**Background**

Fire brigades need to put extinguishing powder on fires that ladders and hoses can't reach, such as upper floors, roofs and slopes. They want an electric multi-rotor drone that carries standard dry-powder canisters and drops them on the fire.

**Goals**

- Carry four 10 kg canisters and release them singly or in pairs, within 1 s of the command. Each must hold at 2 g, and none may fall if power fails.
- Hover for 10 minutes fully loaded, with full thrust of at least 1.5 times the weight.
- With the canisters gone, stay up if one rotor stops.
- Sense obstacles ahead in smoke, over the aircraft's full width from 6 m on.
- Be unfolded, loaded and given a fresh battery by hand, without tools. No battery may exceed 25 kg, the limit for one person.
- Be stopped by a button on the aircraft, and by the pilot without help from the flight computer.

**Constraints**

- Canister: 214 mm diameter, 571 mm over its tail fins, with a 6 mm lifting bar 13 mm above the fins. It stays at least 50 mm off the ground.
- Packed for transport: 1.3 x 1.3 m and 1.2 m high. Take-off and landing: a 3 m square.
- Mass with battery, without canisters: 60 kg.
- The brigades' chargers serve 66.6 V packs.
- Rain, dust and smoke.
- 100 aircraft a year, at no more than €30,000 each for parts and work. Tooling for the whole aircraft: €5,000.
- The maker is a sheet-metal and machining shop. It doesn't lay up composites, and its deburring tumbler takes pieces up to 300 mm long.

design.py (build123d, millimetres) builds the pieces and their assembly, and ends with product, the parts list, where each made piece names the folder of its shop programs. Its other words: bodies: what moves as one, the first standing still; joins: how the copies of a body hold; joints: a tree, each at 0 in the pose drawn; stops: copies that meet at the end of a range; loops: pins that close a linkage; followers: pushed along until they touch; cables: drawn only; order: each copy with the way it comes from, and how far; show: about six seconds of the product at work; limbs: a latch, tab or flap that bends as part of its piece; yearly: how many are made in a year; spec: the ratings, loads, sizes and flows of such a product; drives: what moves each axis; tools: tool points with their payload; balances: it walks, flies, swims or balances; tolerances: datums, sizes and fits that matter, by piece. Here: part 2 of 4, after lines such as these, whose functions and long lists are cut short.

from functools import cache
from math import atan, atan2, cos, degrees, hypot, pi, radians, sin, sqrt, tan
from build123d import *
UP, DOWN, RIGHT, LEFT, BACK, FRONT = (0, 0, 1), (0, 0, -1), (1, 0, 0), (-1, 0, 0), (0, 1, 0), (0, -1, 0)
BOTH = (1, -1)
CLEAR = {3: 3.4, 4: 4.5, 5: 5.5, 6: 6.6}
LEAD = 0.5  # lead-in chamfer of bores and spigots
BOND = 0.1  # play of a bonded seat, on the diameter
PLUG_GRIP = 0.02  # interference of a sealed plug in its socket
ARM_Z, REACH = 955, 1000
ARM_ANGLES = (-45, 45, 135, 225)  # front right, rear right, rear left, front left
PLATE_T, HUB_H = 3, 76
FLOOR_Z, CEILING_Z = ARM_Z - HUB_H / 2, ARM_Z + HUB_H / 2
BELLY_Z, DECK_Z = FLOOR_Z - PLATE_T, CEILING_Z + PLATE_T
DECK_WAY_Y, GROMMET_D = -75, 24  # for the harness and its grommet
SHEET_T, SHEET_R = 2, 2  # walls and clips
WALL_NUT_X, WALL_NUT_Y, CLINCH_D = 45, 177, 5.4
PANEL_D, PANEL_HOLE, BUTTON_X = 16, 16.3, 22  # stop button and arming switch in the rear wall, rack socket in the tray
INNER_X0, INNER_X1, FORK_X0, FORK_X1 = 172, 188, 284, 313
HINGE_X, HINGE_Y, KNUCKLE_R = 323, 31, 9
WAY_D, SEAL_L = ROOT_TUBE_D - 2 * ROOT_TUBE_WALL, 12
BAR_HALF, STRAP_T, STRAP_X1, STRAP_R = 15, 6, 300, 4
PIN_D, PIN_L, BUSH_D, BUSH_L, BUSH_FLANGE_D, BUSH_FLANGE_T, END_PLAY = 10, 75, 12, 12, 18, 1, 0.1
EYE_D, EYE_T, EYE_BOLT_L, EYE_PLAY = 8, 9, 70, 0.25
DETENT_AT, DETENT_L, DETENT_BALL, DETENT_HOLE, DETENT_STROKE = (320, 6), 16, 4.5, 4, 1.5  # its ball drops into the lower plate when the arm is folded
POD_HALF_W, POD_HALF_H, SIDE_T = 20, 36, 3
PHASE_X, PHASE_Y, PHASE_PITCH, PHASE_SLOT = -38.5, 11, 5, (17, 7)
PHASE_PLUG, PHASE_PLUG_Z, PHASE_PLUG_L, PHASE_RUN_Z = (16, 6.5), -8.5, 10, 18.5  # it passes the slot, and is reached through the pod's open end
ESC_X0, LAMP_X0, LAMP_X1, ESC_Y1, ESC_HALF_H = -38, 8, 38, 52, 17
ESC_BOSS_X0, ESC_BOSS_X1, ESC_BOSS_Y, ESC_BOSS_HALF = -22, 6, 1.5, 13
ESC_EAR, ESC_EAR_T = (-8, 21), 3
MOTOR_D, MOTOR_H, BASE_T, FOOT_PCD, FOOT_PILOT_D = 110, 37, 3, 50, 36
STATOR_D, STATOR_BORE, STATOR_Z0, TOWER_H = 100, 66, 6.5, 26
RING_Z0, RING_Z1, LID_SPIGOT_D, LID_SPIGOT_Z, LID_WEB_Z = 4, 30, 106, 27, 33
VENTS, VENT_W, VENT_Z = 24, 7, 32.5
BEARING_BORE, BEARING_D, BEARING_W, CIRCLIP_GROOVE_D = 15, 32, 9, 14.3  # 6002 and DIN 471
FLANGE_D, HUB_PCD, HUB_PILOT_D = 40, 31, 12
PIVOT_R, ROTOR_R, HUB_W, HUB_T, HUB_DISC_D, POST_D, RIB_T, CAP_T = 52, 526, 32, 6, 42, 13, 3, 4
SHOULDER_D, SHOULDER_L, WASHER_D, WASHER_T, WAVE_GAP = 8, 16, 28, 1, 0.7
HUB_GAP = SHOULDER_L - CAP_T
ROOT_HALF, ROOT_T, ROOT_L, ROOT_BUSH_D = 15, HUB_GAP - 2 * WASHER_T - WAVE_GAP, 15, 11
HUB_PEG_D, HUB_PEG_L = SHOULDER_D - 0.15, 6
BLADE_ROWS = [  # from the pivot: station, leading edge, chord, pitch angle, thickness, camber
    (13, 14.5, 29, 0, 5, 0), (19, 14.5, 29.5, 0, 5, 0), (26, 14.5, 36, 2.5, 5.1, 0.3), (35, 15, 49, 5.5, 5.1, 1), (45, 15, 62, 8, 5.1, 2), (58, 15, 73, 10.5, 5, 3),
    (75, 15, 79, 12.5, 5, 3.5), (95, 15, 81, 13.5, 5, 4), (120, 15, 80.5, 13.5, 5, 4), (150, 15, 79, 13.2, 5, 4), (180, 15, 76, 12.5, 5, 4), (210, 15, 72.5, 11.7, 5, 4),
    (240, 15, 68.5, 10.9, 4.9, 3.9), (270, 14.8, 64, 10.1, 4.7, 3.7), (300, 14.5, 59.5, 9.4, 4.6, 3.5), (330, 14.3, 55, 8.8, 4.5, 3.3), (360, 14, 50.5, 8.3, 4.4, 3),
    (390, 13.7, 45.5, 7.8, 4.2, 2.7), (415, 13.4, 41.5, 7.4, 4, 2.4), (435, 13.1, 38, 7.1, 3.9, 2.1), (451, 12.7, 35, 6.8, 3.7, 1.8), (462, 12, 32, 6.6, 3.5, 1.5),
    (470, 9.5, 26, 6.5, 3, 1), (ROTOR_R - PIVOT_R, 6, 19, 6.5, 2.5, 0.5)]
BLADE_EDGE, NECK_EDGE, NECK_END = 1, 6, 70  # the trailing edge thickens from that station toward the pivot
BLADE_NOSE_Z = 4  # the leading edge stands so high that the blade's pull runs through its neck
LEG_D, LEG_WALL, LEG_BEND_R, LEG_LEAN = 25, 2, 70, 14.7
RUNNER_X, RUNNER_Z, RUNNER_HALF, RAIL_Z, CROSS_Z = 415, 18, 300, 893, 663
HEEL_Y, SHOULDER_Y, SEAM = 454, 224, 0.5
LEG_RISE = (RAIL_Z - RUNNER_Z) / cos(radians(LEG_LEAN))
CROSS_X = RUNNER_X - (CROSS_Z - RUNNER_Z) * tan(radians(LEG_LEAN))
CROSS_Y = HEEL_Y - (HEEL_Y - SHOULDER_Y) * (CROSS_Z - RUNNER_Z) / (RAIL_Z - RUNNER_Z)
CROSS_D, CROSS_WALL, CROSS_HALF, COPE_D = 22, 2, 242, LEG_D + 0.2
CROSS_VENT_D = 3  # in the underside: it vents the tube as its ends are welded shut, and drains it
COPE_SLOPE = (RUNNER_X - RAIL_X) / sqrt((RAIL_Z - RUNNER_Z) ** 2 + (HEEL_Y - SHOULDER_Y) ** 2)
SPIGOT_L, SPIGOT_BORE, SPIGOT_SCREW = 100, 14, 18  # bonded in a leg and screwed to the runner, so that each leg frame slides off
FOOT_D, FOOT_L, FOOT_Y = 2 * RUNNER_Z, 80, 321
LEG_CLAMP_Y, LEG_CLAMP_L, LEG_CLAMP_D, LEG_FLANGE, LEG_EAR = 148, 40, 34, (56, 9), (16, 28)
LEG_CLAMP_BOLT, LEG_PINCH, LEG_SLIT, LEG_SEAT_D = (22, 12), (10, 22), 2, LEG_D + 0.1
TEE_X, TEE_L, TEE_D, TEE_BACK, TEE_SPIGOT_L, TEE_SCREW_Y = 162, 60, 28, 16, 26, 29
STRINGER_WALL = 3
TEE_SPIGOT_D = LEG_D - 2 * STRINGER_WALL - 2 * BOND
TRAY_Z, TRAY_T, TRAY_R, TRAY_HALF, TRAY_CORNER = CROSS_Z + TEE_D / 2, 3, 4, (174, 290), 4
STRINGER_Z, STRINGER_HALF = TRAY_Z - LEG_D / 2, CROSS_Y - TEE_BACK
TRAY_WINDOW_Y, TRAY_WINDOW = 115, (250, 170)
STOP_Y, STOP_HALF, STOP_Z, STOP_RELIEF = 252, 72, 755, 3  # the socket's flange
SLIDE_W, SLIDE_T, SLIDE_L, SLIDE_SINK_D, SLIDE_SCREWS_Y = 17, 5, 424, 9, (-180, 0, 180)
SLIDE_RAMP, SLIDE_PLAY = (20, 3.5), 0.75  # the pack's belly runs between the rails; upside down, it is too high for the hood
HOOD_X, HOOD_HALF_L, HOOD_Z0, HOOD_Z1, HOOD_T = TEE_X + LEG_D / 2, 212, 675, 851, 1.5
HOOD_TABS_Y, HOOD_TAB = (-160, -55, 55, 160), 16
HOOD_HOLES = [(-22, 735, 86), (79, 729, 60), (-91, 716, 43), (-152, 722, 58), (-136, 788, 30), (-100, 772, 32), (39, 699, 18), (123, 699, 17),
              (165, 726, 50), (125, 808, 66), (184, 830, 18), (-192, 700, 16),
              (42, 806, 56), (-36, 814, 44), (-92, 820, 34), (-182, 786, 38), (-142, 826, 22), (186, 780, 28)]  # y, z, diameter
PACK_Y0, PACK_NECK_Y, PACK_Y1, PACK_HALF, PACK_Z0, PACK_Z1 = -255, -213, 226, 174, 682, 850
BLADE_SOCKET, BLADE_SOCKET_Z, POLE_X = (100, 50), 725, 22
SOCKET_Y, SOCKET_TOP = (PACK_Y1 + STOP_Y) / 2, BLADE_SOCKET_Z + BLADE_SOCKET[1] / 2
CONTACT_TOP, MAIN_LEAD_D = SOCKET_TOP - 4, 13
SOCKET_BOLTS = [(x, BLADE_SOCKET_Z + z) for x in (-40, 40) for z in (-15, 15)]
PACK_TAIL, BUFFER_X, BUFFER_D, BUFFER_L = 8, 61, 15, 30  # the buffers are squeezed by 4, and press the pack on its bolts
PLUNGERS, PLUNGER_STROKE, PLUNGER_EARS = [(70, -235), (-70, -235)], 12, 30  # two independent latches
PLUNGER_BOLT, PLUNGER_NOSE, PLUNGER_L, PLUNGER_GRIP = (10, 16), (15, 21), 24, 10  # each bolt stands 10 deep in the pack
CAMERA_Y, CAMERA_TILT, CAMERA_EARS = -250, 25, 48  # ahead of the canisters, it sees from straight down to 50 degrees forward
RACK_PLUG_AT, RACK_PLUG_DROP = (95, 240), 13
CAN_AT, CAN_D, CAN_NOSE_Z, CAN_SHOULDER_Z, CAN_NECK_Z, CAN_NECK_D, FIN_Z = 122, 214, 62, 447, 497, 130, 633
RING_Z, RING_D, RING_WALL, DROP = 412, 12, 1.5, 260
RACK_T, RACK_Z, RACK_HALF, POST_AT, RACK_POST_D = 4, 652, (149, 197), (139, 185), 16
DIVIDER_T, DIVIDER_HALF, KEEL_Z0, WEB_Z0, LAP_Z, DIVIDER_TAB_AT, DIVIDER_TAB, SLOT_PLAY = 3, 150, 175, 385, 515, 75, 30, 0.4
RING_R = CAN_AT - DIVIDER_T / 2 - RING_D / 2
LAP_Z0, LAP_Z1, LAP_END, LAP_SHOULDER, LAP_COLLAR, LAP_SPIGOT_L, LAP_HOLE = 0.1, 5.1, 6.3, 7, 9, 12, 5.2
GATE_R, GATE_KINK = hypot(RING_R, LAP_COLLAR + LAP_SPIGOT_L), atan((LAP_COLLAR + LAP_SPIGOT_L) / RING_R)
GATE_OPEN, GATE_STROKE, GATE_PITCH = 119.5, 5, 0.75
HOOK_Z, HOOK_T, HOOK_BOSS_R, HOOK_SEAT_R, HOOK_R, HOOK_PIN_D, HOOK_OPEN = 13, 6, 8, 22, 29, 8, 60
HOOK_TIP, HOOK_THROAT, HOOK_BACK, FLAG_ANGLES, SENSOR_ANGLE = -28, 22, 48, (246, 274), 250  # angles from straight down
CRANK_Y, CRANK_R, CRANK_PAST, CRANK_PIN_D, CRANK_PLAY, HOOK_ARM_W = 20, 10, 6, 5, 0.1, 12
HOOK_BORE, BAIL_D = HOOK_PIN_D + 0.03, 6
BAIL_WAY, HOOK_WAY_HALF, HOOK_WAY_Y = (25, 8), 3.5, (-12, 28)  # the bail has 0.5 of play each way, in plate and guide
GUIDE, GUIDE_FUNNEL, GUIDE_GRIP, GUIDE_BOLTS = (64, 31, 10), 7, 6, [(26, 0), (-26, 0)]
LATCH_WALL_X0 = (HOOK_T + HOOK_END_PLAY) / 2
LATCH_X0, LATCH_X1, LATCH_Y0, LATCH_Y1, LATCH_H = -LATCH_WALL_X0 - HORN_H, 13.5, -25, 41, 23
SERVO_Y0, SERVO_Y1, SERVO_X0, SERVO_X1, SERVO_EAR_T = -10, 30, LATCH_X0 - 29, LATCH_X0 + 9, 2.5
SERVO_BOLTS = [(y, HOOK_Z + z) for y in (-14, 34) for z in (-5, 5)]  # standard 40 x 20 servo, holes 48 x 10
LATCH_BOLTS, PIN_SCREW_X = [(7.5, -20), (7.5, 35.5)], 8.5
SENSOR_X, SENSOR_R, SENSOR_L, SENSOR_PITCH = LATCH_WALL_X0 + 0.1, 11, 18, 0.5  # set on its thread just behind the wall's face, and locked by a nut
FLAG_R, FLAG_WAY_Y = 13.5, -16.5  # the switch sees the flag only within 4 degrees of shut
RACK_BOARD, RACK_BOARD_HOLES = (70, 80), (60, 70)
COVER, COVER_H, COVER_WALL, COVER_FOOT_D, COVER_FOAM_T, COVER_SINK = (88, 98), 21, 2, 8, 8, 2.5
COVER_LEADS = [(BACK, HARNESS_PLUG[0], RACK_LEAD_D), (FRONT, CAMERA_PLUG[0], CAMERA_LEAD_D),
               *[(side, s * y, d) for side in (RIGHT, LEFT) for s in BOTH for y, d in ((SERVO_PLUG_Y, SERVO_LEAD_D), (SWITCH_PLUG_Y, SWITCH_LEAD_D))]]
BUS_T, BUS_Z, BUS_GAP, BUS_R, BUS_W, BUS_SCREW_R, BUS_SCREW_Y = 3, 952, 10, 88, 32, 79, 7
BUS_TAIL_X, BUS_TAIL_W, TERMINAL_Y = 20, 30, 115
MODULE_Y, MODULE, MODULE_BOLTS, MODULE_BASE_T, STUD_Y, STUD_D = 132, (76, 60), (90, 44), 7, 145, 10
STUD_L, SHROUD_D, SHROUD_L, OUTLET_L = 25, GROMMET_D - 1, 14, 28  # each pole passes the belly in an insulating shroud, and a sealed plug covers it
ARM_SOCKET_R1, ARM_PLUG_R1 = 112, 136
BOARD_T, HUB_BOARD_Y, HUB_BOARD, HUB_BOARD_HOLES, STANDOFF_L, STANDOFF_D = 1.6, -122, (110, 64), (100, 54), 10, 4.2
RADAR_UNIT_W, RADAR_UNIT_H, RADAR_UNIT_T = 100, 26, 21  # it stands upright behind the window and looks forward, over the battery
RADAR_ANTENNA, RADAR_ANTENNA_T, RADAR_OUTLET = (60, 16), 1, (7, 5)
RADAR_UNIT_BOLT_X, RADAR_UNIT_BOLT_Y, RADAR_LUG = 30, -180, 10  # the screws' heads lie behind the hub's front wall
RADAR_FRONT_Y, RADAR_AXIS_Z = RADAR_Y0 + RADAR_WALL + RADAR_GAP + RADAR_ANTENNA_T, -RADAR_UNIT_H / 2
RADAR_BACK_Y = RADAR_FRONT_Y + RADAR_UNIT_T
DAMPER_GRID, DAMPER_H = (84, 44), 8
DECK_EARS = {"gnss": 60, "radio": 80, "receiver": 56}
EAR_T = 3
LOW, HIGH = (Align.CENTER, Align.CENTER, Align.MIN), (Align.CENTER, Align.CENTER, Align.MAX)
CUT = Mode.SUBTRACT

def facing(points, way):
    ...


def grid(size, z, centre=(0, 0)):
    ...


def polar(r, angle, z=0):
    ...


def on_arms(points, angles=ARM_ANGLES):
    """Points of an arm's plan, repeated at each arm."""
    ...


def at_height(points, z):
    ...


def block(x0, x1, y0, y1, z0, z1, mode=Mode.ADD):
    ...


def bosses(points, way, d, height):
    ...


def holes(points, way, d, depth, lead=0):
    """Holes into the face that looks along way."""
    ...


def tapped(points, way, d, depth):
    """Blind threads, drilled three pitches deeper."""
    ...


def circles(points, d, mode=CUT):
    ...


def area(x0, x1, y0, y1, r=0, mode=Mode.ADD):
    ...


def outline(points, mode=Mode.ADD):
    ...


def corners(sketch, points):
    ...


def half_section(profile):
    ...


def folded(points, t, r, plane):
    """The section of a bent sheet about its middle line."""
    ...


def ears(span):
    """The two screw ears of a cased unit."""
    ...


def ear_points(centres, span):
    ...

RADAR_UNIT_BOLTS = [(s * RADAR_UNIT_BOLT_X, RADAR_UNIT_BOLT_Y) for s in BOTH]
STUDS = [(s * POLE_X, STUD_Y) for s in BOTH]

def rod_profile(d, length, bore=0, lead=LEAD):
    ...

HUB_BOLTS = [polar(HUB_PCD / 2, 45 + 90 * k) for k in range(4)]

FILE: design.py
LID_R = (LID_SPIGOT_D - 0.06) / 2
MOTOR_LID_PROFILE = [(HUB_PILOT_D / 2 + LEAD, LID_WEB_Z), (STATOR_D / 2, LID_WEB_Z), (STATOR_D / 2, LID_SPIGOT_Z), (LID_R - LEAD, LID_SPIGOT_Z), (LID_R, LID_SPIGOT_Z + LEAD),
                     (LID_R, RING_Z1), (MOTOR_D / 2, RING_Z1), (MOTOR_D / 2, MOTOR_H - 2.5), (MOTOR_D / 2 - 1, MOTOR_H - 1.5), (HUB_DISC_D / 2 + 4, MOTOR_H),
                     (HUB_PILOT_D / 2, MOTOR_H), (HUB_PILOT_D / 2, LID_WEB_Z + LEAD)]


def make_motor_lid():
    """The notches in its rim throw the cooling air out."""
    with BuildPart() as lid:
        revolve(half_section(MOTOR_LID_PROFILE))
        with BuildSketch(Plane.XY.offset(LID_SPIGOT_Z)):
            with PolarLocations(LID_R, VENTS):
                Rectangle(2 * VENT_W, VENT_W)
        extrude(amount=VENT_Z - LID_SPIGOT_Z, mode=CUT)
        holes(at_height(HUB_BOLTS, MOTOR_H), UP, CLEAR[4], MOTOR_H - LID_WEB_Z)
    return lid.part


PIVOTS = [(PIVOT_R, 0), (-PIVOT_R, 0)]


def make_rotor_hub():
    rib = PIVOT_R - ROOT_HALF - 0.2
    with BuildPart() as hub:
        with BuildSketch() as plan:
            SlotCenterToCenter(2 * PIVOT_R, HUB_W)
            Circle(HUB_DISC_D / 2)
            fillet(corners(plan, [(a * HUB_W / 2, b * HUB_W / 2) for a in BOTH for b in BOTH]), 8)
            circles(PIVOTS, 6)
            circles(HUB_BOLTS, CLEAR[4])
        extrude(amount=HUB_T)
        bosses([(0, 0, HUB_T)], UP, POST_D, HUB_GAP)
        for s in BOTH:  # the blades' stops
            block(s * rib, s * (rib - RIB_T), -HUB_W / 2, HUB_W / 2, HUB_T, HUB_T + HUB_GAP)
        bosses([(0, 0, HUB_T)], UP, HUB_PEG_D, HUB_GAP + HUB_PEG_L)  # locates the clamp
        chamfer(hub.edges().sort_by(Axis.Z)[-1], 1)
        holes([(0, 0, 0)], DOWN, HUB_PILOT_D, 3, LEAD)
    return hub.part


def make_blade_clamp():
    with BuildPart() as clamp:
        with BuildSketch():
            SlotCenterToCenter(2 * PIVOT_R, HUB_W)
            circles([*PIVOTS, (0, 0)], SHOULDER_D)
        extrude(amount=CAP_T)
    return clamp.part


def chord_height(row, back):
    """Height of a blade section's chord, so far behind the leading edge."""
    angle = row[3]
    return BLADE_NOSE_Z * min(angle / 10, 1) - back * tan(radians(angle))


def blade_section(row, hand):
    station, lead, chord, _, thick, camber = row
    edge = max(BLADE_EDGE, NECK_EDGE * (1 - station / NECK_END))
    pole = lambda u, lift: (station, hand * (lead - u * chord), chord_height(row, u * chord) + lift)
    back, belly = (Edge.make_bezier(pole(0, 0), pole(0.02, nose * thick), pole(0.4, s * 0.6 * thick + 2 * camber), pole(1, s * edge / 2)) for s, nose in ((1, 0.8), (-1, -0.7)))
    return Face(Wire([back, Edge.make_line(back @ 1, belly @ 1), belly]))


@cache
def blade(hand):
    """A bought carbon blade. Its spar's fibres wrap the bush in the solid root; it pulls 3.1 kN at 3200 rpm."""
    with BuildPart() as part:
        with BuildSketch():
            Circle(ROOT_HALF)
            area(0, ROOT_L, -ROOT_HALF, ROOT_HALF)
        extrude(amount=ROOT_T / 2, both=True)
        loft([blade_section(row, hand) for row in BLADE_ROWS])
        holes([(0, 0, ROOT_T / 2)], UP, ROOT_BUSH_D, ROOT_T)
    return part.part


def make_blade_ccw():
    return blade(1)


def make_blade_cw():
    return blade(-1)


# ---------------------------------------------------------------- Skids and battery cage
LEG_LINE = [(RUNNER_HALF + SEAM, 0), (HEEL_Y, 0), (SHOULDER_Y, LEG_RISE), (SEAM, LEG_RISE)]


def tube_section(d, wall, plane):
    with BuildSketch(plane) as section:
        Circle(d / 2)
        Circle(d / 2 - wall, mode=CUT)
    return section.sketch


def make_leg():
    with BuildPart() as leg:
        with BuildLine() as path:
            FilletPolyline(*LEG_LINE, radius=LEG_BEND_R)
        sweep(tube_section(LEG_D, LEG_WALL, Plane.YZ.offset(LEG_LINE[0][0])), path.line)
    return leg.part


RUNNER_BOLTS = [(-LEG_D / 2, s * (RUNNER_HALF - SPIGOT_L / 2 + SPIGOT_SCREW), 0) for s in BOTH]


def make_runner():
    with BuildPart() as runner:
        extrude(tube_section(LEG_D, LEG_WALL, Plane.XZ), RUNNER_HALF, both=True)
        holes(RUNNER_BOLTS, LEFT, CLEAR[5], LEG_WALL + 1)
    return runner.part


SPIGOT_PROFILE = rod_profile(LEG_D - 2 * LEG_WALL - 2 * BOND, SPIGOT_L, SPIGOT_BORE, lead=1)
FOOT_PROFILE = rod_profile(FOOT_D, FOOT_L, LEG_D - 1.2, lead=2)  # stretched on


def make_spigot():
    with BuildPart() as spigot:
        revolve(half_section(SPIGOT_PROFILE))
        holes([(LEG_D / 2, 0, SPIGOT_SCREW)], RIGHT, 5, LEG_D)
    return spigot.part


def make_foot():
    with BuildPart() as foot:
        revolve(half_section(FOOT_PROFILE))
    return foot.part


def make_cross_tube():
    with BuildPart() as tube:
        extrude(tube_section(CROSS_D, CROSS_WALL, Plane.YZ), CROSS_HALF, both=True)
        for s in BOTH:  # coped to the legs
            with Locations(*facing([(s * CROSS_X, 0, 0)], (-s * COPE_SLOPE, 0, 1))):
                Cylinder(COPE_D / 2, 3 * CROSS_D, mode=CUT)
        holes([(0, 0, -CROSS_D / 2)], DOWN, CROSS_VENT_D, CROSS_WALL + 1)
    return tube.part


def make_frame_tee():
    with BuildPart() as tee:
        with BuildSketch(Plane.YZ):
            Circle(TEE_D / 2)
            area(0, TEE_BACK, -TEE_D / 2, TEE_D / 2)
        extrude(amount=TEE_L / 2, both=True)
        for s in BOTH:
            holes([(s * TEE_L / 2, 0, 0)], (s, 0, 0), CROSS_D + 2 * BOND, TEE_L / 2, LEAD)
        bosses([(0, TEE_BACK, STRINGER_Z - CROSS_Z)], BACK, TEE_SPIGOT_D, TEE_SPIGOT_L)
        chamfer(tee.edges().sort_by(Axis.Y)[-1], 1)
        holes([(0, TEE_SCREW_Y, -TEE_D / 2)], DOWN, 5, TEE_D)
    return tee.part


def make_leg_clamp():
    top = BELLY_Z - RAIL_Z
    with BuildPart() as clamp:
        with BuildSketch(Plane.XZ) as section:
            Circle(LEG_CLAMP_D / 2)
            area(-LEG_CLAMP_D / 2, LEG_CLAMP_D / 2, 0, top)
            area(-LEG_FLANGE[0] / 2, LEG_FLANGE[0] / 2, top - LEG_FLANGE[1], top)
            area(-LEG_EAR[0] / 2, LEG_EAR[0] / 2, -LEG_EAR[1], 0)
            fillet(corners(section, [(s * LEG_EAR[0] / 2, -LEG_CLAMP_D / 2 + 2) for s in BOTH] + [(s * LEG_CLAMP_D / 2, top - LEG_FLANGE[1]) for s in BOTH]), 5.5)
        extrude(amount=LEG_CLAMP_L / 2, both=True)
        for s in BOTH:
            holes([(0, s * LEG_CLAMP_L / 2, 0)], (0, s, 0), LEG_SEAT_D, LEG_CLAMP_L / 2, LEAD)
        block(-LEG_SLIT / 2, LEG_SLIT / 2, -LEG_CLAMP_L, LEG_CLAMP_L, -LEG_EAR[1], 0, CUT)
        holes([(LEG_EAR[0] / 2, s * LEG_PINCH[0], -LEG_PINCH[1]) for s in BOTH], RIGHT, CLEAR[4], LEG_EAR[0] / 2)
        holes([(-LEG_EAR[0] / 2, s * LEG_PINCH[0], -LEG_PINCH[1]) for s in BOTH], LEFT, 4, LEG_EAR[0] / 2)
        holes(grid([2 * v for v in LEG_CLAMP_BOLT], top), UP, 5, top)
    return clamp.part


STRINGER_HOLES = [([(0, y, LEG_D / 2) for y in SLIDE_SCREWS_Y], UP, 3), ([(LEG_D / 2, y, 0) for y in HOOD_TABS_Y], RIGHT, 3),
                  ([(0, s * (CROSS_Y - TEE_SCREW_Y), -LEG_D / 2) for s in BOTH], DOWN, CLEAR[5])]


def make_stringer():
    with BuildPart() as stringer:
        extrude(tube_section(LEG_D, STRINGER_WALL, Plane.XZ), STRINGER_HALF - 0.3, both=True)
        for points, way, d in STRINGER_HOLES:
            holes(points, way, d, STRINGER_WALL + 1)
    return stringer.part


SLIDE_BOLTS = [(s * TEE_X, y) for s in BOTH for y in SLIDE_SCREWS_Y]
POSTS = [(a * POST_AT[0], b * POST_AT[1]) for a in BOTH for b in BOTH]
CAMERA_BOLTS, PLUNGER_BOLTS = ear_points([(0, CAMERA_Y)], CAMERA_EARS), ear_points(PLUNGERS, PLUNGER_EARS)
BUFFERS = [(s * BUFFER_X, BLADE_SOCKET_Z) for s in BOTH]
TRAY_BEND_Y = STOP_Y - TRAY_R
TRAY_FLANGE = [(TRAY_BEND_Y - STOP_RELIEF, TRAY_T / 2), (STOP_Y + TRAY_T / 2, TRAY_T / 2), (STOP_Y + TRAY_T / 2, STOP_Z - TRAY_Z)]


def tray_floor():
    with BuildSketch() as plan:
        RectangleRounded(2 * TRAY_HALF[0], 2 * TRAY_HALF[1], TRAY_CORNER)
        area(-STOP_HALF - STOP_RELIEF, STOP_HALF + STOP_RELIEF, TRAY_BEND_Y - STOP_RELIEF, TRAY_HALF[1], mode=CUT)
        fillet(corners(plan, [(s * (STOP_HALF + STOP_RELIEF), TRAY_HALF[1]) for s in BOTH]), TRAY_CORNER)
        with Locations((0, TRAY_WINDOW_Y), (0, -TRAY_WINDOW_Y)):
            RectangleRounded(*TRAY_WINDOW, 20, mode=CUT)
        circles(SLIDE_BOLTS, CLEAR[3])
        circles(POSTS, CLEAR[6])
        with Locations(*PLUNGERS):
            RectangleRounded(*[size + 0.3 for size in PLUNGER_NOSE], 2, mode=CUT)
        circles(PLUNGER_BOLTS + CAMERA_BOLTS, 3)
        circles([RACK_PLUG_AT], PANEL_HOLE)
    return plan.sketch


def make_tray():
    with BuildPart() as tray:
        extrude(tray_floor(), TRAY_T)
        extrude(folded(TRAY_FLANGE, TRAY_T, TRAY_R, Plane.YZ), STOP_HALF, both=True)
        holes([(x, STOP_Y, z - TRAY_Z) for x, z in SOCKET_BOLTS + BUFFERS], FRONT, CLEAR[4], TRAY_T)
    return tray.part


def make_battery_rail():
    with BuildPart() as rail:
        with BuildSketch():
            RectangleRounded(SLIDE_W, SLIDE_L, 6)
        extrude(amount=SLIDE_T)
        with BuildSketch(Plane.YZ):  # the ramp that lifts the pack off the tray's lip
            outline([(-SLIDE_L / 2, SLIDE_T - SLIDE_RAMP[1]), (SLIDE_RAMP[0] - SLIDE_L / 2, SLIDE_T), (-SLIDE_L / 2, SLIDE_T)])
        extrude(amount=SLIDE_W, both=True, mode=CUT)
        with Locations(*[(0, y, SLIDE_T) for y in SLIDE_SCREWS_Y]):
            CounterSinkHole(CLEAR[3] / 2, SLIDE_SINK_D / 2, SLIDE_T, 90)
    return rail.part


def hood_side():
    """A side of the hood in y and z, up to the bend."""
    with BuildSketch() as side:
        area(-HOOD_HALF_L, HOOD_HALF_L, HOOD_Z0, HOOD_Z1 - SHEET_R)
        for y in HOOD_TABS_Y:
            area(y - HOOD_TAB / 2, y + HOOD_TAB / 2, STRINGER_Z, HOOD_Z0)
        circles([(y, STRINGER_Z) for y in HOOD_TABS_Y], HOOD_TAB, Mode.ADD)
        circles([(y, STRINGER_Z) for y in HOOD_TABS_Y], CLEAR[3])
        for y, z, d in HOOD_HOLES:
            circles([(y, z)], d)
    return side.sketch


HOOD_LINE = [(s * (HOOD_X + HOOD_T / 2), z) for s in (-1, 1) for z in (HOOD_Z1 - SHEET_R - 1, HOOD_Z1 + HOOD_T / 2)[::-s]]


def make_battery_hood():
    with BuildPart() as hood:
        extrude(folded(HOOD_LINE, HOOD_T, SHEET_R, Plane.XZ), HOOD_HALF_L, both=True)
        for s in BOTH:
            extrude(Plane.YZ.offset(s * (HOOD_X + HOOD_T / 2)) * hood_side(), HOOD_T / 2, both=True)
    return hood.part


# ---------------------------------------------------------------- Rack
CANS = [(CAN_AT, -CAN_AT), (-CAN_AT, -CAN_AT), (CAN_AT, CAN_AT), (-CAN_AT, CAN_AT)]
LATCH_PLAN = [Pos(x, y) * Rot(0, 0, 90 if x > 0 else -90) for x, y in CANS]
COVER_BOLTS = grid(COVER, 0)


def make_rack_plate():
    with BuildPart() as plate:
        with BuildSketch():
            RectangleRounded(2 * RACK_HALF[0], 2 * RACK_HALF[1], 10)
            circles(POSTS, CLEAR[6])
            circles(grid(RACK_BOARD_HOLES, 0), STANDOFF_D)
            with PolarLocations(DIVIDER_TAB_AT, 4):
                Rectangle(DIVIDER_TAB + SLOT_PLAY, DIVIDER_T + SLOT_PLAY, mode=CUT)
            with Locations((0, 145), (0, -145)):
                RectangleRounded(140, 80, 12, mode=CUT)
            with Locations(*LATCH_PLAN):
                Rectangle(*BAIL_WAY, mode=CUT)
                area(-HOOK_WAY_HALF, HOOK_WAY_HALF, *HOOK_WAY_Y, 0.5, CUT)
                circles(LATCH_BOLTS, CLEAR[4])
                circles(GUIDE_BOLTS, 3)
            circles(COVER_BOLTS, 3)
        extrude(amount=RACK_T)
    return plate.part


def divider(z0, slot, windows):
    top = RACK_Z - RACK_T
    with BuildSketch() as plan:
        area(-DIVIDER_HALF, DIVIDER_HALF, z0, top)
        fillet(plan.vertices().group_by(Axis.Y)[0], 8)
        for s in BOTH:
            area(s * DIVIDER_TAB_AT - DIVIDER_TAB / 2, s * DIVIDER_TAB_AT + DIVIDER_TAB / 2, top, RACK_Z - 0.5)
            for x0, x1, low, high in windows:
                area(s * x0, s * x1, low, high, 12, CUT)
        area(-(DIVIDER_T + SLOT_PLAY) / 2, (DIVIDER_T + SLOT_PLAY) / 2, *slot, mode=CUT)
    return plan.sketch


def make_rack_keel():
    with BuildPart() as keel:
        extrude(divider(KEEL_Z0, (LAP_Z, RACK_Z), [(14, 70, 200, 385), (18, 70, 435, 620)]), DIVIDER_T)
    return keel.part


def make_rack_web():
    with BuildPart() as web:
        extrude(divider(WEB_Z0, (WEB_Z0, LAP_Z), [(85, 135, 440, 620)]), DIVIDER_T)
    return web.part


HALF_RING_START = Vector(sin(GATE_KINK), -cos(GATE_KINK)) * RING_R
HALF_RING_HEADING = Vector(cos(GATE_KINK), sin(GATE_KINK))
HALF_RING_END = HALF_RING_START - HALF_RING_HEADING * LAP_SPIGOT_L


def make_steady_ring():
    """Half a hoop, with straight ends for the eyes."""
    (x0, y0, _), (x1, y1, _) = HALF_RING_END, HALF_RING_START
    with BuildPart() as ring:
        with BuildLine() as path:
            Line((x0, y0), (x1, y1))
            ThreePointArc((x1, y1), (RING_R, 0), (x1, -y1))
            Line((x1, -y1), (x0, -y0))
        sweep(tube_section(RING_D, RING_WALL, Plane(HALF_RING_END, z_dir=HALF_RING_HEADING)), path.line)
    return ring.part


def make_ring_gate():
    return make_steady_ring()


LAP_SPIGOT_R, EYE_L = RING_D / 2 - RING_WALL - BOND, LAP_COLLAR + LAP_SPIGOT_L
RING_EYE_PROFILE = [(0, -LAP_END), (2.5, -LAP_END), (RING_D / 2, -2.8), (RING_D / 2, LAP_COLLAR), (LAP_SPIGOT_R, LAP_COLLAR), (LAP_SPIGOT_R, EYE_L - LEAD),
                    (LAP_SPIGOT_R - LEAD, EYE_L), (0, EYE_L)]


def make_ring_eye(hole=LAP_HOLE):
    """Half of a lap joint that is no thicker than the ring."""
    with BuildPart() as eye:
        revolve(half_section(RING_EYE_PROFILE))
        for x0, x1 in ((-RING_D, LAP_Z0), (LAP_Z1, RING_D)):
            block(x0, x1, -RING_D, RING_D, -LAP_END, LAP_SHOULDER, CUT)
        holes([(LAP_Z1, 0, 0)], RIGHT, hole, LAP_Z1)
    return eye.part


def make_gate_nose():
    return make_ring_eye(hole=8)


RACK_POST_PROFILE = rod_profile(RACK_POST_D, TRAY_Z - RACK_Z, 6)


def make_rack_post():
    with BuildPart() as post:
        revolve(half_section(RACK_POST_PROFILE))
    return post.part


def below(r, angle):
    return polar(r, angle - 90)[:2]


SENSOR_AT = (below(SENSOR_R, SENSOR_ANGLE)[0], HOOK_Z + below(SENSOR_R, SENSOR_ANGLE)[1])
CRANK = below(CRANK_R, CRANK_PAST - HOOK_OPEN / 2)
CRANK_PIN = (CRANK_Y + CRANK[0], CRANK[1])  # from the hook's pivot
SLOT_R, SLOT_ANGLE = hypot(*CRANK_PIN), degrees(atan2(CRANK_PIN[0], -CRANK_PIN[1]))
SLOT_START = below(CRANK_Y - CRANK_R - 0.2, SLOT_ANGLE)
HOOK_SWING = 90 + HOOK_OPEN / 2 - SLOT_ANGLE

def make_bail_guide():
    """Its funnel centres and turns the bail as a canister is lifted in."""
    with BuildPart() as guide:
        with BuildSketch():
            RectangleRounded(*GUIDE[:2], 6)
            Rectangle(*BAIL_WAY, mode=CUT)
            area(-HOOK_WAY_HALF, HOOK_WAY_HALF, *HOOK_WAY_Y, mode=CUT)
            circles(GUIDE_BOLTS, CLEAR[3])
        extrude(amount=-GUIDE[2])
        for flare in (0, GUIDE_FUNNEL):
            with BuildSketch(Plane.XY.offset(GUIDE_FUNNEL - GUIDE[2] - flare)):
                Rectangle(*[size + 2 * flare for size in BAIL_WAY])
        loft(mode=CUT)
        holes(at_height(GUIDE_BOLTS, -GUIDE_GRIP), UP, 6.5, GUIDE[2])
    return guide.part


def make_board_cover():
    """Its rim sinks into the foam, and the leads in its notches lie on it; its feet stand on the rack plate."""
    rim = COVER_FOAM_T - COVER_SINK
    with BuildPart() as cover:
        with Locations((0, 0, rim)):
            Box(*COVER, COVER_H - rim, align=LOW)
            Box(*[size - 2 * COVER_WALL for size in COVER], COVER_H - rim - COVER_WALL, align=LOW, mode=CUT)
        bosses(COVER_BOLTS, UP, COVER_FOOT_D, COVER_H)
        holes(COVER_BOLTS, DOWN, CLEAR[3], COVER_H)
        for (x, y, _), at, d in COVER_LEADS:
            with BuildSketch(Plane((x * COVER[0] / 2 or at, y * COVER[1] / 2 or at, 0), x_dir=UP, z_dir=(x, y, 0))):
                SlotOverall(2 * (COVER_FOAM_T + d + 0.1), d + 0.2)
            extrude(amount=-COVER_WALL, mode=CUT)
    return cover.part


def make_cover_gasket():
    with BuildPart() as gasket:
        with BuildSketch():
            RectangleRounded(*[size + 2 * COVER_FOOT_D for size in COVER], COVER_FOOT_D)
            RectangleRounded(*[size + 2 for size in RACK_BOARD], 2, mode=CUT)
            circles(COVER_BOLTS, COVER_FOOT_D - 0.4)
        extrude(amount=COVER_FOAM_T)
    return gasket.part


def make_latch_block():
    with BuildPart() as latch:
        with BuildSketch():
            area(LATCH_X0, LATCH_X1, LATCH_Y0, LATCH_Y1)
            area(LATCH_X0 - 10, LATCH_WALL_X0, SERVO_Y0 - 0.5, SERVO_Y1 + 0.5, mode=CUT)
            area(-HOOK_WAY_HALF, LATCH_WALL_X0, FLAG_WAY_Y, 0, 3.2, CUT)
        extrude(amount=LATCH_H)
        holes([(LATCH_X1, 0, HOOK_Z)], RIGHT, HOOK_PIN_D, LATCH_X1 - LATCH_WALL_X0, LEAD)
        holes([(LATCH_WALL_X0, *SENSOR_AT)], LEFT, 5, LATCH_X1 - LATCH_WALL_X0)
        holes([(PIN_SCREW_X, 0, LATCH_H)], UP, 4, LATCH_H - HOOK_Z)
        tapped([(LATCH_X0, y, z) for y, z in SERVO_BOLTS], LEFT, 3, 9)
        tapped(at_height(LATCH_BOLTS, 0), DOWN, 4, 10)
    return latch.part


def make_hook():
    """The seat is an arc about the pivot, so the load can't turn the hook."""
    with BuildPart() as hook:
        with BuildSketch() as plan:
            with BuildLine():
                Polyline(below(HOOK_R, HOOK_BACK), below(SLOT_R + HOOK_ARM_W / 2, SLOT_ANGLE), (0, 0), below(HOOK_BOSS_R, HOOK_THROAT - 66), below(HOOK_SEAT_R, HOOK_THROAT))
                RadiusArc(below(HOOK_SEAT_R, HOOK_THROAT), below(HOOK_SEAT_R, HOOK_TIP), HOOK_SEAT_R)
                Line(below(HOOK_SEAT_R, HOOK_TIP), below(HOOK_R, HOOK_TIP + 6))
                RadiusArc(below(HOOK_R, HOOK_TIP + 6), below(HOOK_R, HOOK_BACK), -HOOK_R)
            make_face()
            Circle(HOOK_BOSS_R)
            SlotCenterPoint(below(SLOT_R / 2, SLOT_ANGLE), CRANK_PIN, HOOK_ARM_W)
            outline([(0, 0), *[below(FLAG_R, angle) for angle in FLAG_ANGLES], below(HOOK_BOSS_R - 1, FLAG_ANGLES[1] + 25)])
            fillet(corners(plan, [below(HOOK_SEAT_R, HOOK_THROAT)]), 2)
            fillet(corners(plan, [below(HOOK_SEAT_R, HOOK_TIP)]), 1.5)
            Circle(HOOK_BORE / 2, mode=CUT)
            SlotCenterPoint((Vector(SLOT_START) + Vector(CRANK_PIN)) / 2, CRANK_PIN, CRANK_PIN_D + CRANK_PLAY, mode=CUT)
        extrude(amount=HOOK_T)
    return hook.part


# ---------------------------------------------------------------- Bus plates and boards
def bus_plate(side, centre_d):
    with BuildSketch() as plan:
        for angle in (45, -45):
            RectangleRounded(2 * BUS_R, BUS_W, 3, rotation=angle)
        area(side * BUS_TAIL_X - BUS_TAIL_W / 2, side * BUS_TAIL_X + BUS_TAIL_W / 2, 10, TERMINAL_Y + 12, 3)
        circles(on_arms([(BUS_SCREW_R, side * BUS_SCREW_Y)]), CLEAR[5])
        circles([(side * BUS_TAIL_X, TERMINAL_Y)], CLEAR[6])
        circles([(0, 0)], centre_d)
    return plan.sketch


def make_minus_bus():
    with BuildPart() as bus:
        extrude(bus_plate(-1, CLEAR[6]), BUS_T)
    return bus.part


def make_plus_bus():
    with BuildPart() as bus:
        extrude(bus_plate(1, 18), BUS_T)
    return bus.part


def bare_board(size, pitch):
    with BuildPart() as board:
        with BuildSketch():
            Rectangle(*size)
            circles(grid(pitch, 0), 3.2)
        extrude(amount=BOARD_T)
    return board.part


def make_hub_board():
    return bare_board(HUB_BOARD, HUB_BOARD_HOLES)


def make_rack_board():
    return bare_board(RACK_BOARD, RACK_BOARD_HOLES)


# ---------------------------------------------------------------- Bought pieces
KEYS = {3: 2.5, 4: 3, 5: 4, 6: 5}
SUNK_HEAD_R = 3.36  # ISO 10642 M3


def key_socket(z, across, depth):
    with BuildSketch(Plane.XY.offset(z)) as hexagon:
        RegularPolygon(across / 2, 6, major_radius=False)
    extrude(hexagon.sketch, -depth, mode=CUT)


def shank(d, length):
    return [(0, -length), (0.39 * d, -length), (d / 2, 0.11 * d - length)]


@cache
def make_cap_screw(d, length):
    r = {3: 5.5, 4: 7, 5: 8.5, 6: 10}[d] / 2
    with BuildPart() as screw:
        revolve(half_section([*shank(d, length), (d / 2, 0), (r, 0), (r, 0.9 * d), (0.9 * r, d), (0, d)]))
        key_socket(d, KEYS[d], 0.55 * d)
    return screw.part


@cache
def make_button_screw(d, length):
    r, h = {3: 5.7, 4: 7.6, 5: 9.5, 6: 10.5}[d] / 2, 0.55 * d
    with BuildPart() as screw:
        revolve(half_section([*shank(d, length), (d / 2, 0), (r, 0), (r, 0.15 * h), (0.9 * r, 0.4 * h), (0.4 * r, h), (0, h)]))
        key_socket(h, 0.6 * d, 0.6 * h)
    return screw.part


def make_rail_screw():
    with BuildPart() as screw:
        revolve(half_section([*shank(3, 10), (1.5, 1.5 - SUNK_HEAD_R), (SUNK_HEAD_R, 0), (0, 0)]))
        key_socket(0, 2, 1.3)
    return screw.part


def make_set_screw(d, length):
    with BuildPart() as screw:
        revolve(half_section([*shank(d, length), (d / 2, 0), (0, 0)]))
        key_socket(0, d / 2, 0.6 * d)
    return screw.part


def make_nut(d, across, height, collar=0):
    with BuildPart() as nut:
        with BuildSketch():
            RegularPolygon(across / 2, 6, major_radius=False)
        extrude(amount=height)
        if collar:
            bosses([(0, 0, height)], UP, across - 1, collar)
        holes([(0, 0, 0)], DOWN, d, height + collar)
    return nut.part


def make_blade_screw():
    r = SHOULDER_D / 2 - 0.02
    with BuildPart() as screw:
        revolve(half_section([*shank(6, SHOULDER_L + HUB_T), (3, -SHOULDER_L), (r, -SHOULDER_L), (r, 0), (7, 0), (7, 1.5), (6, 2.5), (0, 2.5)]))
        key_socket(2.5, 4, 3)
    return screw.part


def revolved(profile):
    with BuildPart() as piece:
        revolve(half_section(profile))
    return piece.part


def ring(bore, d, z0, z1):
    return revolved([(bore / 2, z0), (d / 2, z0), (d / 2, z1), (bore / 2, z1)])


def make_dowel(d, length):
    return revolved(rod_profile(d, length, lead=0.8))


def make_spring_pin():
    with BuildPart() as pin:
        revolve(half_section(rod_profile(EYE_D, 2 * BAR_HALF, EYE_D - 3, lead=0.8)))
        block(-0.3, 0.3, 0, EYE_D, 0, 2 * BAR_HALF, CUT)
    return pin.part


def make_hinge_bush():
    r = PIN_D / 2 + 0.02
    return revolved([(r, -BUSH_L), (BUSH_D / 2 - LEAD, -BUSH_L), (BUSH_D / 2, LEAD - BUSH_L), (BUSH_D / 2, 0), (BUSH_FLANGE_D / 2, 0), (BUSH_FLANGE_D / 2, BUSH_FLANGE_T), (r, BUSH_FLANGE_T)])


def make_detent_body():
    bore = DETENT_BALL / 2 + 0.05
    return revolved([(bore, 0), (3.4, 0), (4, 0.6), (4, DETENT_L - 0.6), (3.4, DETENT_L), (0, DETENT_L), (0, DETENT_BALL), (bore, DETENT_BALL)])


def make_detent_ball():
    with BuildPart() as ball:
        Sphere(DETENT_BALL / 2, align=LOW)
    return ball.part


def make_lock_bolt():
    with BuildPart() as bolt:
        Cylinder(KNUCKLE_R, EYE_T)
        chamfer(bolt.edges().filter_by(GeomType.CIRCLE), LEAD)
        bosses([(0, 0, 0)], LEFT, EYE_D, EYE_BOLT_L)
        Cylinder(EYE_D / 2 + 0.03, EYE_T, mode=CUT)
    return bolt.part


def make_clinch_nut():
    return revolved([(2, -0.9), (CLINCH_D / 2, -0.9), (CLINCH_D / 2, 0), (3.95, 0), (3.95, 2), (2, 2)])


def make_stator():
    bore, rim = STATOR_BORE / 2, STATOR_D / 2
    return revolved([(bore + LEAD, STATOR_Z0), (bore + 2.5, STATOR_Z0), (bore + 3.5, RING_Z0), (rim - 4, RING_Z0), (rim - 3, STATOR_Z0), (rim, STATOR_Z0), (rim, TOWER_H),
                     (rim - 3, TOWER_H), (rim - 4, RING_Z1 - 1), (bore + 3.5, RING_Z1 - 1), (bore + 2.5, TOWER_H), (bore, TOWER_H), (bore, STATOR_Z0 + LEAD)])


def make_magnet_ring():
    iron, magnets = LID_SPIGOT_D / 2, STATOR_D / 2 + 0.5
    return revolved([(iron, RING_Z0), (MOTOR_D / 2, RING_Z0), (MOTOR_D / 2, RING_Z1), (iron + LEAD, RING_Z1), (iron, RING_Z1 - LEAD), (iron, TOWER_H), (magnets, TOWER_H),
                     (magnets, STATOR_Z0), (iron, STATOR_Z0)])


def make_bearing_inner():
    return revolved([(BEARING_BORE / 2 + 0.3, 0), (10.2, 0), (10.2, BEARING_W), (BEARING_BORE / 2 + 0.3, BEARING_W), (BEARING_BORE / 2, BEARING_W - 0.3), (BEARING_BORE / 2, 0.3)])


def make_bearing_outer():
    return revolved(rod_profile(BEARING_D, BEARING_W, 20.6, lead=0.3))


def make_circlip():
    with BuildPart() as circlip:
        with BuildSketch():
            Circle(9.7)
            Circle(CIRCLIP_GROOVE_D / 2, mode=CUT)
            area(0, 10, -1, 1, mode=CUT)
        extrude(amount=-1)
    return circlip.part


def phase_plug_section(grip=0):
    """One square corner keys it."""
    with BuildSketch(Plane((ESC_BOSS_X1, PHASE_Y, PHASE_PLUG_Z), x_dir=BACK, z_dir=RIGHT)) as section:
        SlotOverall(*[size + grip for size in PHASE_PLUG])
        area(0, PHASE_PLUG[0] / 2 - 1.5, 0, PHASE_PLUG[1] / 2)
    return section.sketch


def make_phase_plug():
    with BuildPart() as plug:
        extrude(phase_plug_section(PLUG_GRIP), PHASE_PLUG_L, both=True)
    return plug.part


def make_esc():
    wall = POD_HALF_W + SIDE_T
    with BuildPart() as esc:
        block(ESC_X0, LAMP_X0, wall, ESC_Y1, -ESC_HALF_H, ESC_HALF_H)
        chamfer(esc.edges().filter_by(Axis.Z).group_by(Axis.Y)[-1].sort_by(Axis.X)[0], 3)
        with Locations(*[(0, ESC_Y1, 5 * k) for k in range(-2, 3)]):  # fins
            Box(-3 * ESC_X0, 6, 2, mode=CUT)
        block(ESC_BOSS_X0, ESC_BOSS_X1, ESC_BOSS_Y, wall, -ESC_BOSS_HALF, ESC_BOSS_HALF)
        extrude(phase_plug_section(), -PHASE_PLUG_L, mode=CUT)
        extrude(Plane((ESC_EAR[0], wall, 0), x_dir=UP, z_dir=BACK) * ears(2 * ESC_EAR[1]), ESC_EAR_T)
    return esc.part


def make_esc_lamp():
    with BuildPart() as lamp:
        block(LAMP_X0, LAMP_X1, POD_HALF_W + SIDE_T, ESC_Y1, -ESC_HALF_H, ESC_HALF_H)
        fillet(lamp.edges().filter_by(Axis.Z).group_by(Axis.Y)[-1].sort_by(Axis.X)[-1], 3)
    return lamp.part


PACK_RAIL_Z = TRAY_Z + TRAY_T + SLIDE_T


def make_battery():
    with BuildPart() as pack:
        block(-PACK_HALF, PACK_HALF, PACK_Y0, PACK_NECK_Y, PACK_Z0, PACK_Z1)
        chamfer(pack.faces().sort_by(Axis.Y)[0].edges().sort_by(Axis.Z)[1:], 5)
        for y, inset in ((PACK_NECK_Y, 0), (PACK_Y1 - PACK_TAIL, 0), (PACK_Y1, PACK_TAIL)):  # its tapered tail finds the bay
            with BuildSketch(Plane.XZ.offset(-y)) as section:
                area(1 + inset - PACK_HALF, PACK_HALF - 1 - inset, PACK_Z0 + inset, PACK_Z1 - 0.5 - inset)
                chamfer(section.vertices(), 3)
        loft(ruled=True)
        for s in BOTH:
            block(s * (TEE_X - SLIDE_W / 2 - SLIDE_PLAY), s * PACK_HALF, PACK_NECK_Y, PACK_Y1, PACK_Z0, PACK_RAIL_Z, CUT)  # rebate for the rail
            block(s * POST_AT[0] - 7, s * POST_AT[0] + 7, PACK_NECK_Y, PACK_Y1, PACK_Z0, PACK_RAIL_Z, CUT)  # groove for the post screws
            block(s * (PACK_HALF - 6), s * PACK_HALF, PACK_NECK_Y + 20, PACK_Y1 - 20, 725, 822, CUT)  # waist
            block(s * 120, s * 135, PACK_Y0 - 15, PACK_Y0, 743, 790)  # handle
            block(s * POLE_X - 2, s * POLE_X + 2, PACK_Y1, PACK_Y1 + 15, BLADE_SOCKET_Z - 12, BLADE_SOCKET_Z + 12)  # contact blades
        block(-135, 135, PACK_Y0 - 15, PACK_Y0 - 8, 743, 790)
        block(-86, 86, PACK_Y0, PACK_Y0 + 3, 806, 828, CUT)  # charge lamps and their button
        bosses([(-44 + 24 * k, PACK_Y0 + 3, 816) for k in range(4)], FRONT, 10, 3)
        bosses([(66, PACK_Y0 + 3, 816)], FRONT, 17, 4)
        with Locations(*at_height(PLUNGERS, PACK_Z0)):  # the bolts' pockets, with 1 of play all round
            Box(*[size + 2 for size in PLUNGER_BOLT], PLUNGER_GRIP + 1, align=LOW, mode=CUT)
    return pack.part


def make_blade_socket():
    with BuildPart() as socket:
        block(-BLADE_SOCKET[0] / 2, BLADE_SOCKET[0] / 2, PACK_Y1, STOP_Y, BLADE_SOCKET_Z - BLADE_SOCKET[1] / 2, BLADE_SOCKET_Z + BLADE_SOCKET[1] / 2)
        for s in BOTH:
            with BuildSketch(Plane.XY.offset(BLADE_SOCKET_Z)):  # a funnel finds the blade
                outline([(s * POLE_X + x, PACK_Y1 + y) for x, y in ((-5, 0), (5, 0), (3, 5), (-3, 5))])
            extrude(amount=13, both=True, mode=CUT)
            block(s * POLE_X - 8, s * POLE_X + 8, PACK_Y1 + 5, STOP_Y - 5, BLADE_SOCKET_Z - 13, CONTACT_TOP, CUT)
            bosses([(s * POLE_X, SOCKET_Y, SOCKET_TOP)], UP, MAIN_LEAD_D + 6, 12)  # a collar seals on the cable, which is crimped in the contact
            holes([(s * POLE_X, SOCKET_Y, CONTACT_TOP)], DOWN, MAIN_LEAD_D + 0.2, 20)
        holes([(x, STOP_Y, z) for x, z in SOCKET_BOLTS], BACK, 4, 10)
    return socket.part


def make_socket_contact():
    with BuildPart() as contact:
        block(-8, 8, PACK_Y1 + 5, STOP_Y - 5, BLADE_SOCKET_Z - 13, CONTACT_TOP)
        block(-2, 2, PACK_Y1, PACK_Y1 + 17, BLADE_SOCKET_Z - 13, BLADE_SOCKET_Z + 13, CUT)
    return contact.part


def make_buffer():
    return revolved([(2, 0), (BUFFER_D / 2, 0), (BUFFER_D / 2, BUFFER_L), (0, BUFFER_L), (0, 8), (2, 8)])


def make_plunger_body():
    with BuildPart() as body:
        Box(*[size + 4 for size in PLUNGER_NOSE], PLUNGER_L, align=HIGH)
        extrude(ears(PLUNGER_EARS), -EAR_T)
        with BuildSketch():
            RectangleRounded(*PLUNGER_NOSE, 2)
        extrude(amount=TRAY_T)
        with Locations((0, 0, TRAY_T)):
            Box(*[size + 0.1 for size in PLUNGER_BOLT], PLUNGER_L, align=HIGH, mode=CUT)
        holes([(0, 0, 0)], UP, 6.1, PLUNGER_L)
    return body.part


def make_plunger_pin():
    """The pack pushes its bevel down and clicks in; the rear face is square."""
    half, tip, foot = PLUNGER_BOLT[1] / 2, PACK_Z0 + PLUNGER_GRIP - TRAY_Z, TRAY_T + PLUNGER_STROKE - PLUNGER_L
    knob = [(r, z - PLUNGER_L) for r, z in ((0, -12), (9, -12), (10.5, -10), (10.5, -6), (6, -4), (6, 0), (3, 0))]
    with BuildPart() as pin:
        with BuildSketch(Plane.YZ):
            outline([(-half, foot), (half, foot), (half, tip), (half - 1, tip), (-half, TRAY_T + 1)])
        extrude(amount=PLUNGER_BOLT[0] / 2, both=True)
        revolve(half_section([*knob, (3, foot), (0, foot)]))
    return pin.part


def make_gate_plunger():
    with BuildPart() as body:
        with BuildSketch():
            RegularPolygon(5, 6, major_radius=False)
        extrude(amount=8)
        bosses([(0, 0, 0)], DOWN, 8, LAP_Z1 - LAP_Z0)
        holes([(0, 0, 8)], UP, 5.05, 8 + LAP_Z1)
    return body.part


def make_gate_pin():
    tip = LAP_Z0 - LAP_Z1 - GATE_STROKE
    return revolved([(0, tip), (2.5 - LEAD, tip), (2.5, tip + LEAD), (2.5, 8), (5, 8), (5, 12), (7, 14), (7, 17), (0, 17)])


def make_canister():
    r = CAN_D / 2
    with BuildPart() as canister:
        with BuildSketch(Plane.XZ):
            with BuildLine():
                RadiusArc((0, CAN_NOSE_Z), (r, CAN_NOSE_Z + r), -r)
                Polyline((r, CAN_NOSE_Z + r), (r, CAN_SHOULDER_Z), (CAN_NECK_D / 2, CAN_NECK_Z), (0, CAN_NECK_Z), (0, CAN_NOSE_Z))
            make_face()
        revolve()
    return canister.part


def make_canister_tail():
    neck, span, bar = CAN_NECK_D / 2, CAN_D / 2 - 2, RACK_Z + HOOK_Z - HOOK_SEAT_R + BAIL_D / 2
    fin = [(neck - 2, CAN_NECK_Z + 1), (span, 552), (span, FIN_Z - 20), (span - 22, FIN_Z), (18, FIN_Z), (18, CAN_NECK_Z + 1)]
    with BuildPart() as tail:
        revolve(half_section([(0, CAN_NECK_Z), (neck, CAN_NECK_Z), (22, 602), (22, FIN_Z - 4), (0, FIN_Z - 4)]))
        for angle in range(0, 360, 90):
            extrude(half_section(fin).rotate(Axis.Z, angle), 2, both=True)
        for s in BOTH:  # the bail
            block(s * 7, s * 12, -BAIL_D / 2 - 0.5, BAIL_D / 2 + 0.5, FIN_Z - 4, bar + BAIL_D / 2 + 0.5)
        bosses([(-7, 0, bar)], RIGHT, BAIL_D, 14)
    return tail.part


def make_servo_case():
    with BuildPart() as servo:
        block(SERVO_X0, SERVO_X1, SERVO_Y0, SERVO_Y1, HOOK_Z - 10, HOOK_Z + 10)
        block(LATCH_X0 - SERVO_EAR_T, LATCH_X0, SERVO_Y0 - 7.5, SERVO_Y1 + 7.5, HOOK_Z - 9, HOOK_Z + 9)
        holes([(LATCH_X0, y, z) for y, z in SERVO_BOLTS], RIGHT, 4.2, SERVO_EAR_T)
        holes([(SERVO_X1, CRANK_Y, HOOK_Z)], RIGHT, 6.05, 8)
    return servo.part


def make_servo_output():
    """Spline and horn, with z along the axis and z = 0 on the horn's face."""
    with BuildPart() as output:
        with BuildSketch():
            Circle(6)
            SlotCenterPoint((CRANK[0] / 2, CRANK[1] / 2), CRANK, 7)
            circles([CRANK], CLEAR[3])
        extrude(amount=-3)
        bosses([(0, 0, -3)], DOWN, 6, 11.4)
    return output.part


MINUS_Z, PLUS_Z = BUS_Z - BUS_GAP / 2 - BUS_T, BUS_Z + BUS_GAP / 2
TERMINALS = [(-BUS_TAIL_X, TERMINAL_Y, MINUS_Z - FLOOR_Z), (BUS_TAIL_X, TERMINAL_Y, PLUS_Z - FLOOR_Z)]


def make_power_module():
    with BuildPart() as module:
        with BuildSketch():
            with Locations((0, MODULE_Y)):
                RectangleRounded(MODULE_BOLTS[0] + 10, MODULE[1], 4)
            circles(grid(MODULE_BOLTS, 0, (0, MODULE_Y)), 4)
        extrude(amount=MODULE_BASE_T)
        with Locations((0, MODULE_Y)):
            Box(*MODULE, 24, align=LOW)
        for x, y, z in TERMINALS:
            bosses([(x, y, 0)], UP, 22, z)
        holes(TERMINALS, UP, 6, 12)
        bosses(at_height(STUDS, 0), DOWN, STUD_D, STUD_L)
    return module.part


def make_bus_post():
    with BuildPart() as post:
        Cylinder(11, MINUS_Z - FLOOR_Z, align=LOW)
        holes([(0, 0, 0)], DOWN, 6, 11)
        holes([(0, 0, MINUS_Z - FLOOR_Z)], UP, 6, 11)
    return post.part


def make_arm_power_socket():
    """Its tongue has a terminal on each face, for the two bus plates."""
    with BuildPart() as socket:
        block(BUS_SCREW_R - 9, BUS_R + 1, -15, 15, -BUS_GAP / 2, BUS_GAP / 2)
        block(BUS_R + 1, ARM_SOCKET_R1, -17, 17, -13, 13)
        block(ARM_SOCKET_R1 - 14, ARM_SOCKET_R1, -11, 11, -7, 7, CUT)
        block(ARM_SOCKET_R1 - 14, ARM_SOCKET_R1, -2, 2, 5, 7)  # key
        for s in BOTH:
            holes([(BUS_SCREW_R, s * BUS_SCREW_Y, s * BUS_GAP / 2)], (0, 0, s), 5, 8.5)
    return socket.part


def make_arm_plug():
    """It passes through the root tube, so that an arm comes off with its harness."""
    with BuildPart() as plug:
        block(ARM_SOCKET_R1, ARM_PLUG_R1, -12, 12, -8, 8)
        block(ARM_SOCKET_R1 - 13, ARM_SOCKET_R1, -11, 11, -7, 7)
        block(ARM_SOCKET_R1 - 13, ARM_SOCKET_R1, -2.1, 2.1, 4.9, 7, CUT)
    return plug.part


ARM_WIRES = [(5.5, "red rubber", (9, 0), (0, 9), 90, (12.5, 0)), (5.5, "black rubber", (3, 0), (0, 3), 30, (6.5, 0)),
             (3, "grey rubber", (6, -6), (6, 6), -30, (8, -7))]  # of one controller: at plug and seal, hinge, coil and controller


def make_harness_seal():
    """Grips the arm's leads, so that folding doesn't pull at the plug."""
    with BuildPart() as seal:
        with BuildSketch(Plane.YZ.offset(INNER_X0)):
            Circle(WAY_D / 2 + 0.4)
            for d, _, (y, z), *_ in ARM_WIRES:
                circles([(y, z), (-y, -z)], d)
        extrude(amount=SEAL_L)
    return seal.part


def make_grommet(hole=GROMMET_D):
    r = hole / 2
    return revolved([(r - 3, -2), (r - 0.5, -2), (r + 0.8, 0), (r, 0), (r, PLATE_T), (r + 2, PLATE_T), (r + 1, PLATE_T + 2), (r - 3, PLATE_T + 2)])


def cased_unit(size, span):
    with BuildPart() as unit:
        with BuildSketch():
            RectangleRounded(*size[:2], 3)
        extrude(amount=size[2])
        extrude(ears(span), EAR_T)
    return unit.part


def make_flight_controller():
    with BuildPart() as controller:
        with BuildSketch():
            RectangleRounded(DAMPER_GRID[0] + 8, DAMPER_GRID[1] + 9, 4)
            circles(grid(DAMPER_GRID, 0), CLEAR[3])
        extrude(amount=EAR_T)
        Box(72, DAMPER_GRID[1] + 9, 16, align=LOW)
    return controller.part


def make_damper():
    return revolved([(0, -PLATE_T), (1.5, -PLATE_T), (1.5, 0), (4, 0), (4, DAMPER_H), (1.5, DAMPER_H), (1.5, 3), (0, 3)])


def make_gnss():
    with BuildPart() as puck:
        Cylinder(25, 12, align=LOW)
        fillet(puck.edges().sort_by(Axis.Z)[-1], 3)
        extrude(ears(DECK_EARS["gnss"]), EAR_T)
    return puck.part


def make_radar():
    """The antenna is the panel on its front. Its lugs and lead are on its back, and its top gives its heat to the lower plate."""
    with BuildPart() as radar:
        block(-RADAR_UNIT_W / 2, RADAR_UNIT_W / 2, RADAR_FRONT_Y, RADAR_BACK_Y, -RADAR_UNIT_H, 0)
        with BuildSketch(Plane((0, RADAR_FRONT_Y, RADAR_AXIS_Z), x_dir=RIGHT, z_dir=FRONT)):
            RectangleRounded(*RADAR_ANTENNA, 2)
        extrude(amount=RADAR_ANTENNA_T)
        for x, y in RADAR_UNIT_BOLTS:
            block(x - RADAR_LUG / 2, x + RADAR_LUG / 2, RADAR_BACK_Y, y + RADAR_LUG / 2, -RADAR_LUG, 0)
        bosses([(0, RADAR_BACK_Y, RADAR_AXIS_Z)], BACK, *RADAR_OUTLET)
        holes(at_height(RADAR_UNIT_BOLTS, 0), UP, 3, 8)
    return radar.part


def make_camera():
    with BuildPart() as camera:
        block(-20, 20, -18, 18, -20, 0)
        extrude(ears(CAMERA_EARS), -EAR_T)
        for x, d in ((-8, 16), (11, 10)):  # lens and range finder
            bosses([(x, 0, -12)], (0, *below(1, -CAMERA_TILT)), d, 15)
    return camera.part


def make_gland():
    return revolved([(3.5, -8), (6, -8), (6, 0), (8.5, 0), (8.5, 3.5), (6, 3.5), (6, 5.5), (8.3, 5.5), (8.3, 17), (6, 22), (3.5, 22)])


def make_stop_button():
    r = PANEL_D / 2
    return revolved([(0, -22), (r - 1, -22), (r - 1, -10), (r, -10), (r, 0), (r + 3, 0), (r + 3, 6), (r - 1, 6), (r - 1, 2), (r - 2, 2), (r - 2, 4), (0, 4)])


def make_arming_switch():
    r = PANEL_D / 2
    with BuildPart() as switch:
        revolve(half_section([(0, -22), (r - 1, -22), (r - 1, -10), (r, -10), (r, 0), (r + 2, 0), (r + 1, 3), (0, 3)]))
        block(-3, 3, -0.8, 0.8, -5, 3, CUT)  # keyway
    return switch.part


def make_power_plug():
    with BuildPart() as plug:
        bosses([(0, 0, -PLATE_T - 1)], DOWN, SHROUD_D + 4, STUD_L + 5)
        bosses([(0, 0, 1 - STUD_L)], BACK, MAIN_LEAD_D + 5, OUTLET_L)
        holes([(0, 0, 0)], UP, SHROUD_D + 0.2, SHROUD_L)
        holes([(0, 0, 0)], UP, STUD_D - PLUG_GRIP, STUD_L + 1)
    return plug.part


def make_rack_socket():
    r = PANEL_D / 2
    return revolved([(r - 2, -6), (r, -6), (r, TRAY_T), (r + 2.5, TRAY_T), (r + 2.5, TRAY_T + 5), (r - 1, TRAY_T + 7), (r - 1, TRAY_T + 14), (0, TRAY_T + 14), (0, TRAY_T), (r - 2, TRAY_T)])


def make_rack_plug():
    with BuildPart() as plug:
        bosses([(0, 0, -6)], DOWN, PANEL_D + 3, 14)
        bosses([(0, 0, -6)], UP, PANEL_D - 4 + PLUG_GRIP, 8)
        bosses([(0, 0, -13)], FRONT, 11, 20)
    return plug.part


# ---------------------------------------------------------------- Where the copies stand
def each(frames, places):
    return [frame * place for frame in frames for place in places]


def placed(piece, places):
    return [place * piece for place in places]


FLIP = Rot(180, 0, 0)
ARMS = [Pos(0, 0, ARM_Z) * Rot(0, 0, a) for a in ARM_ANGLES]
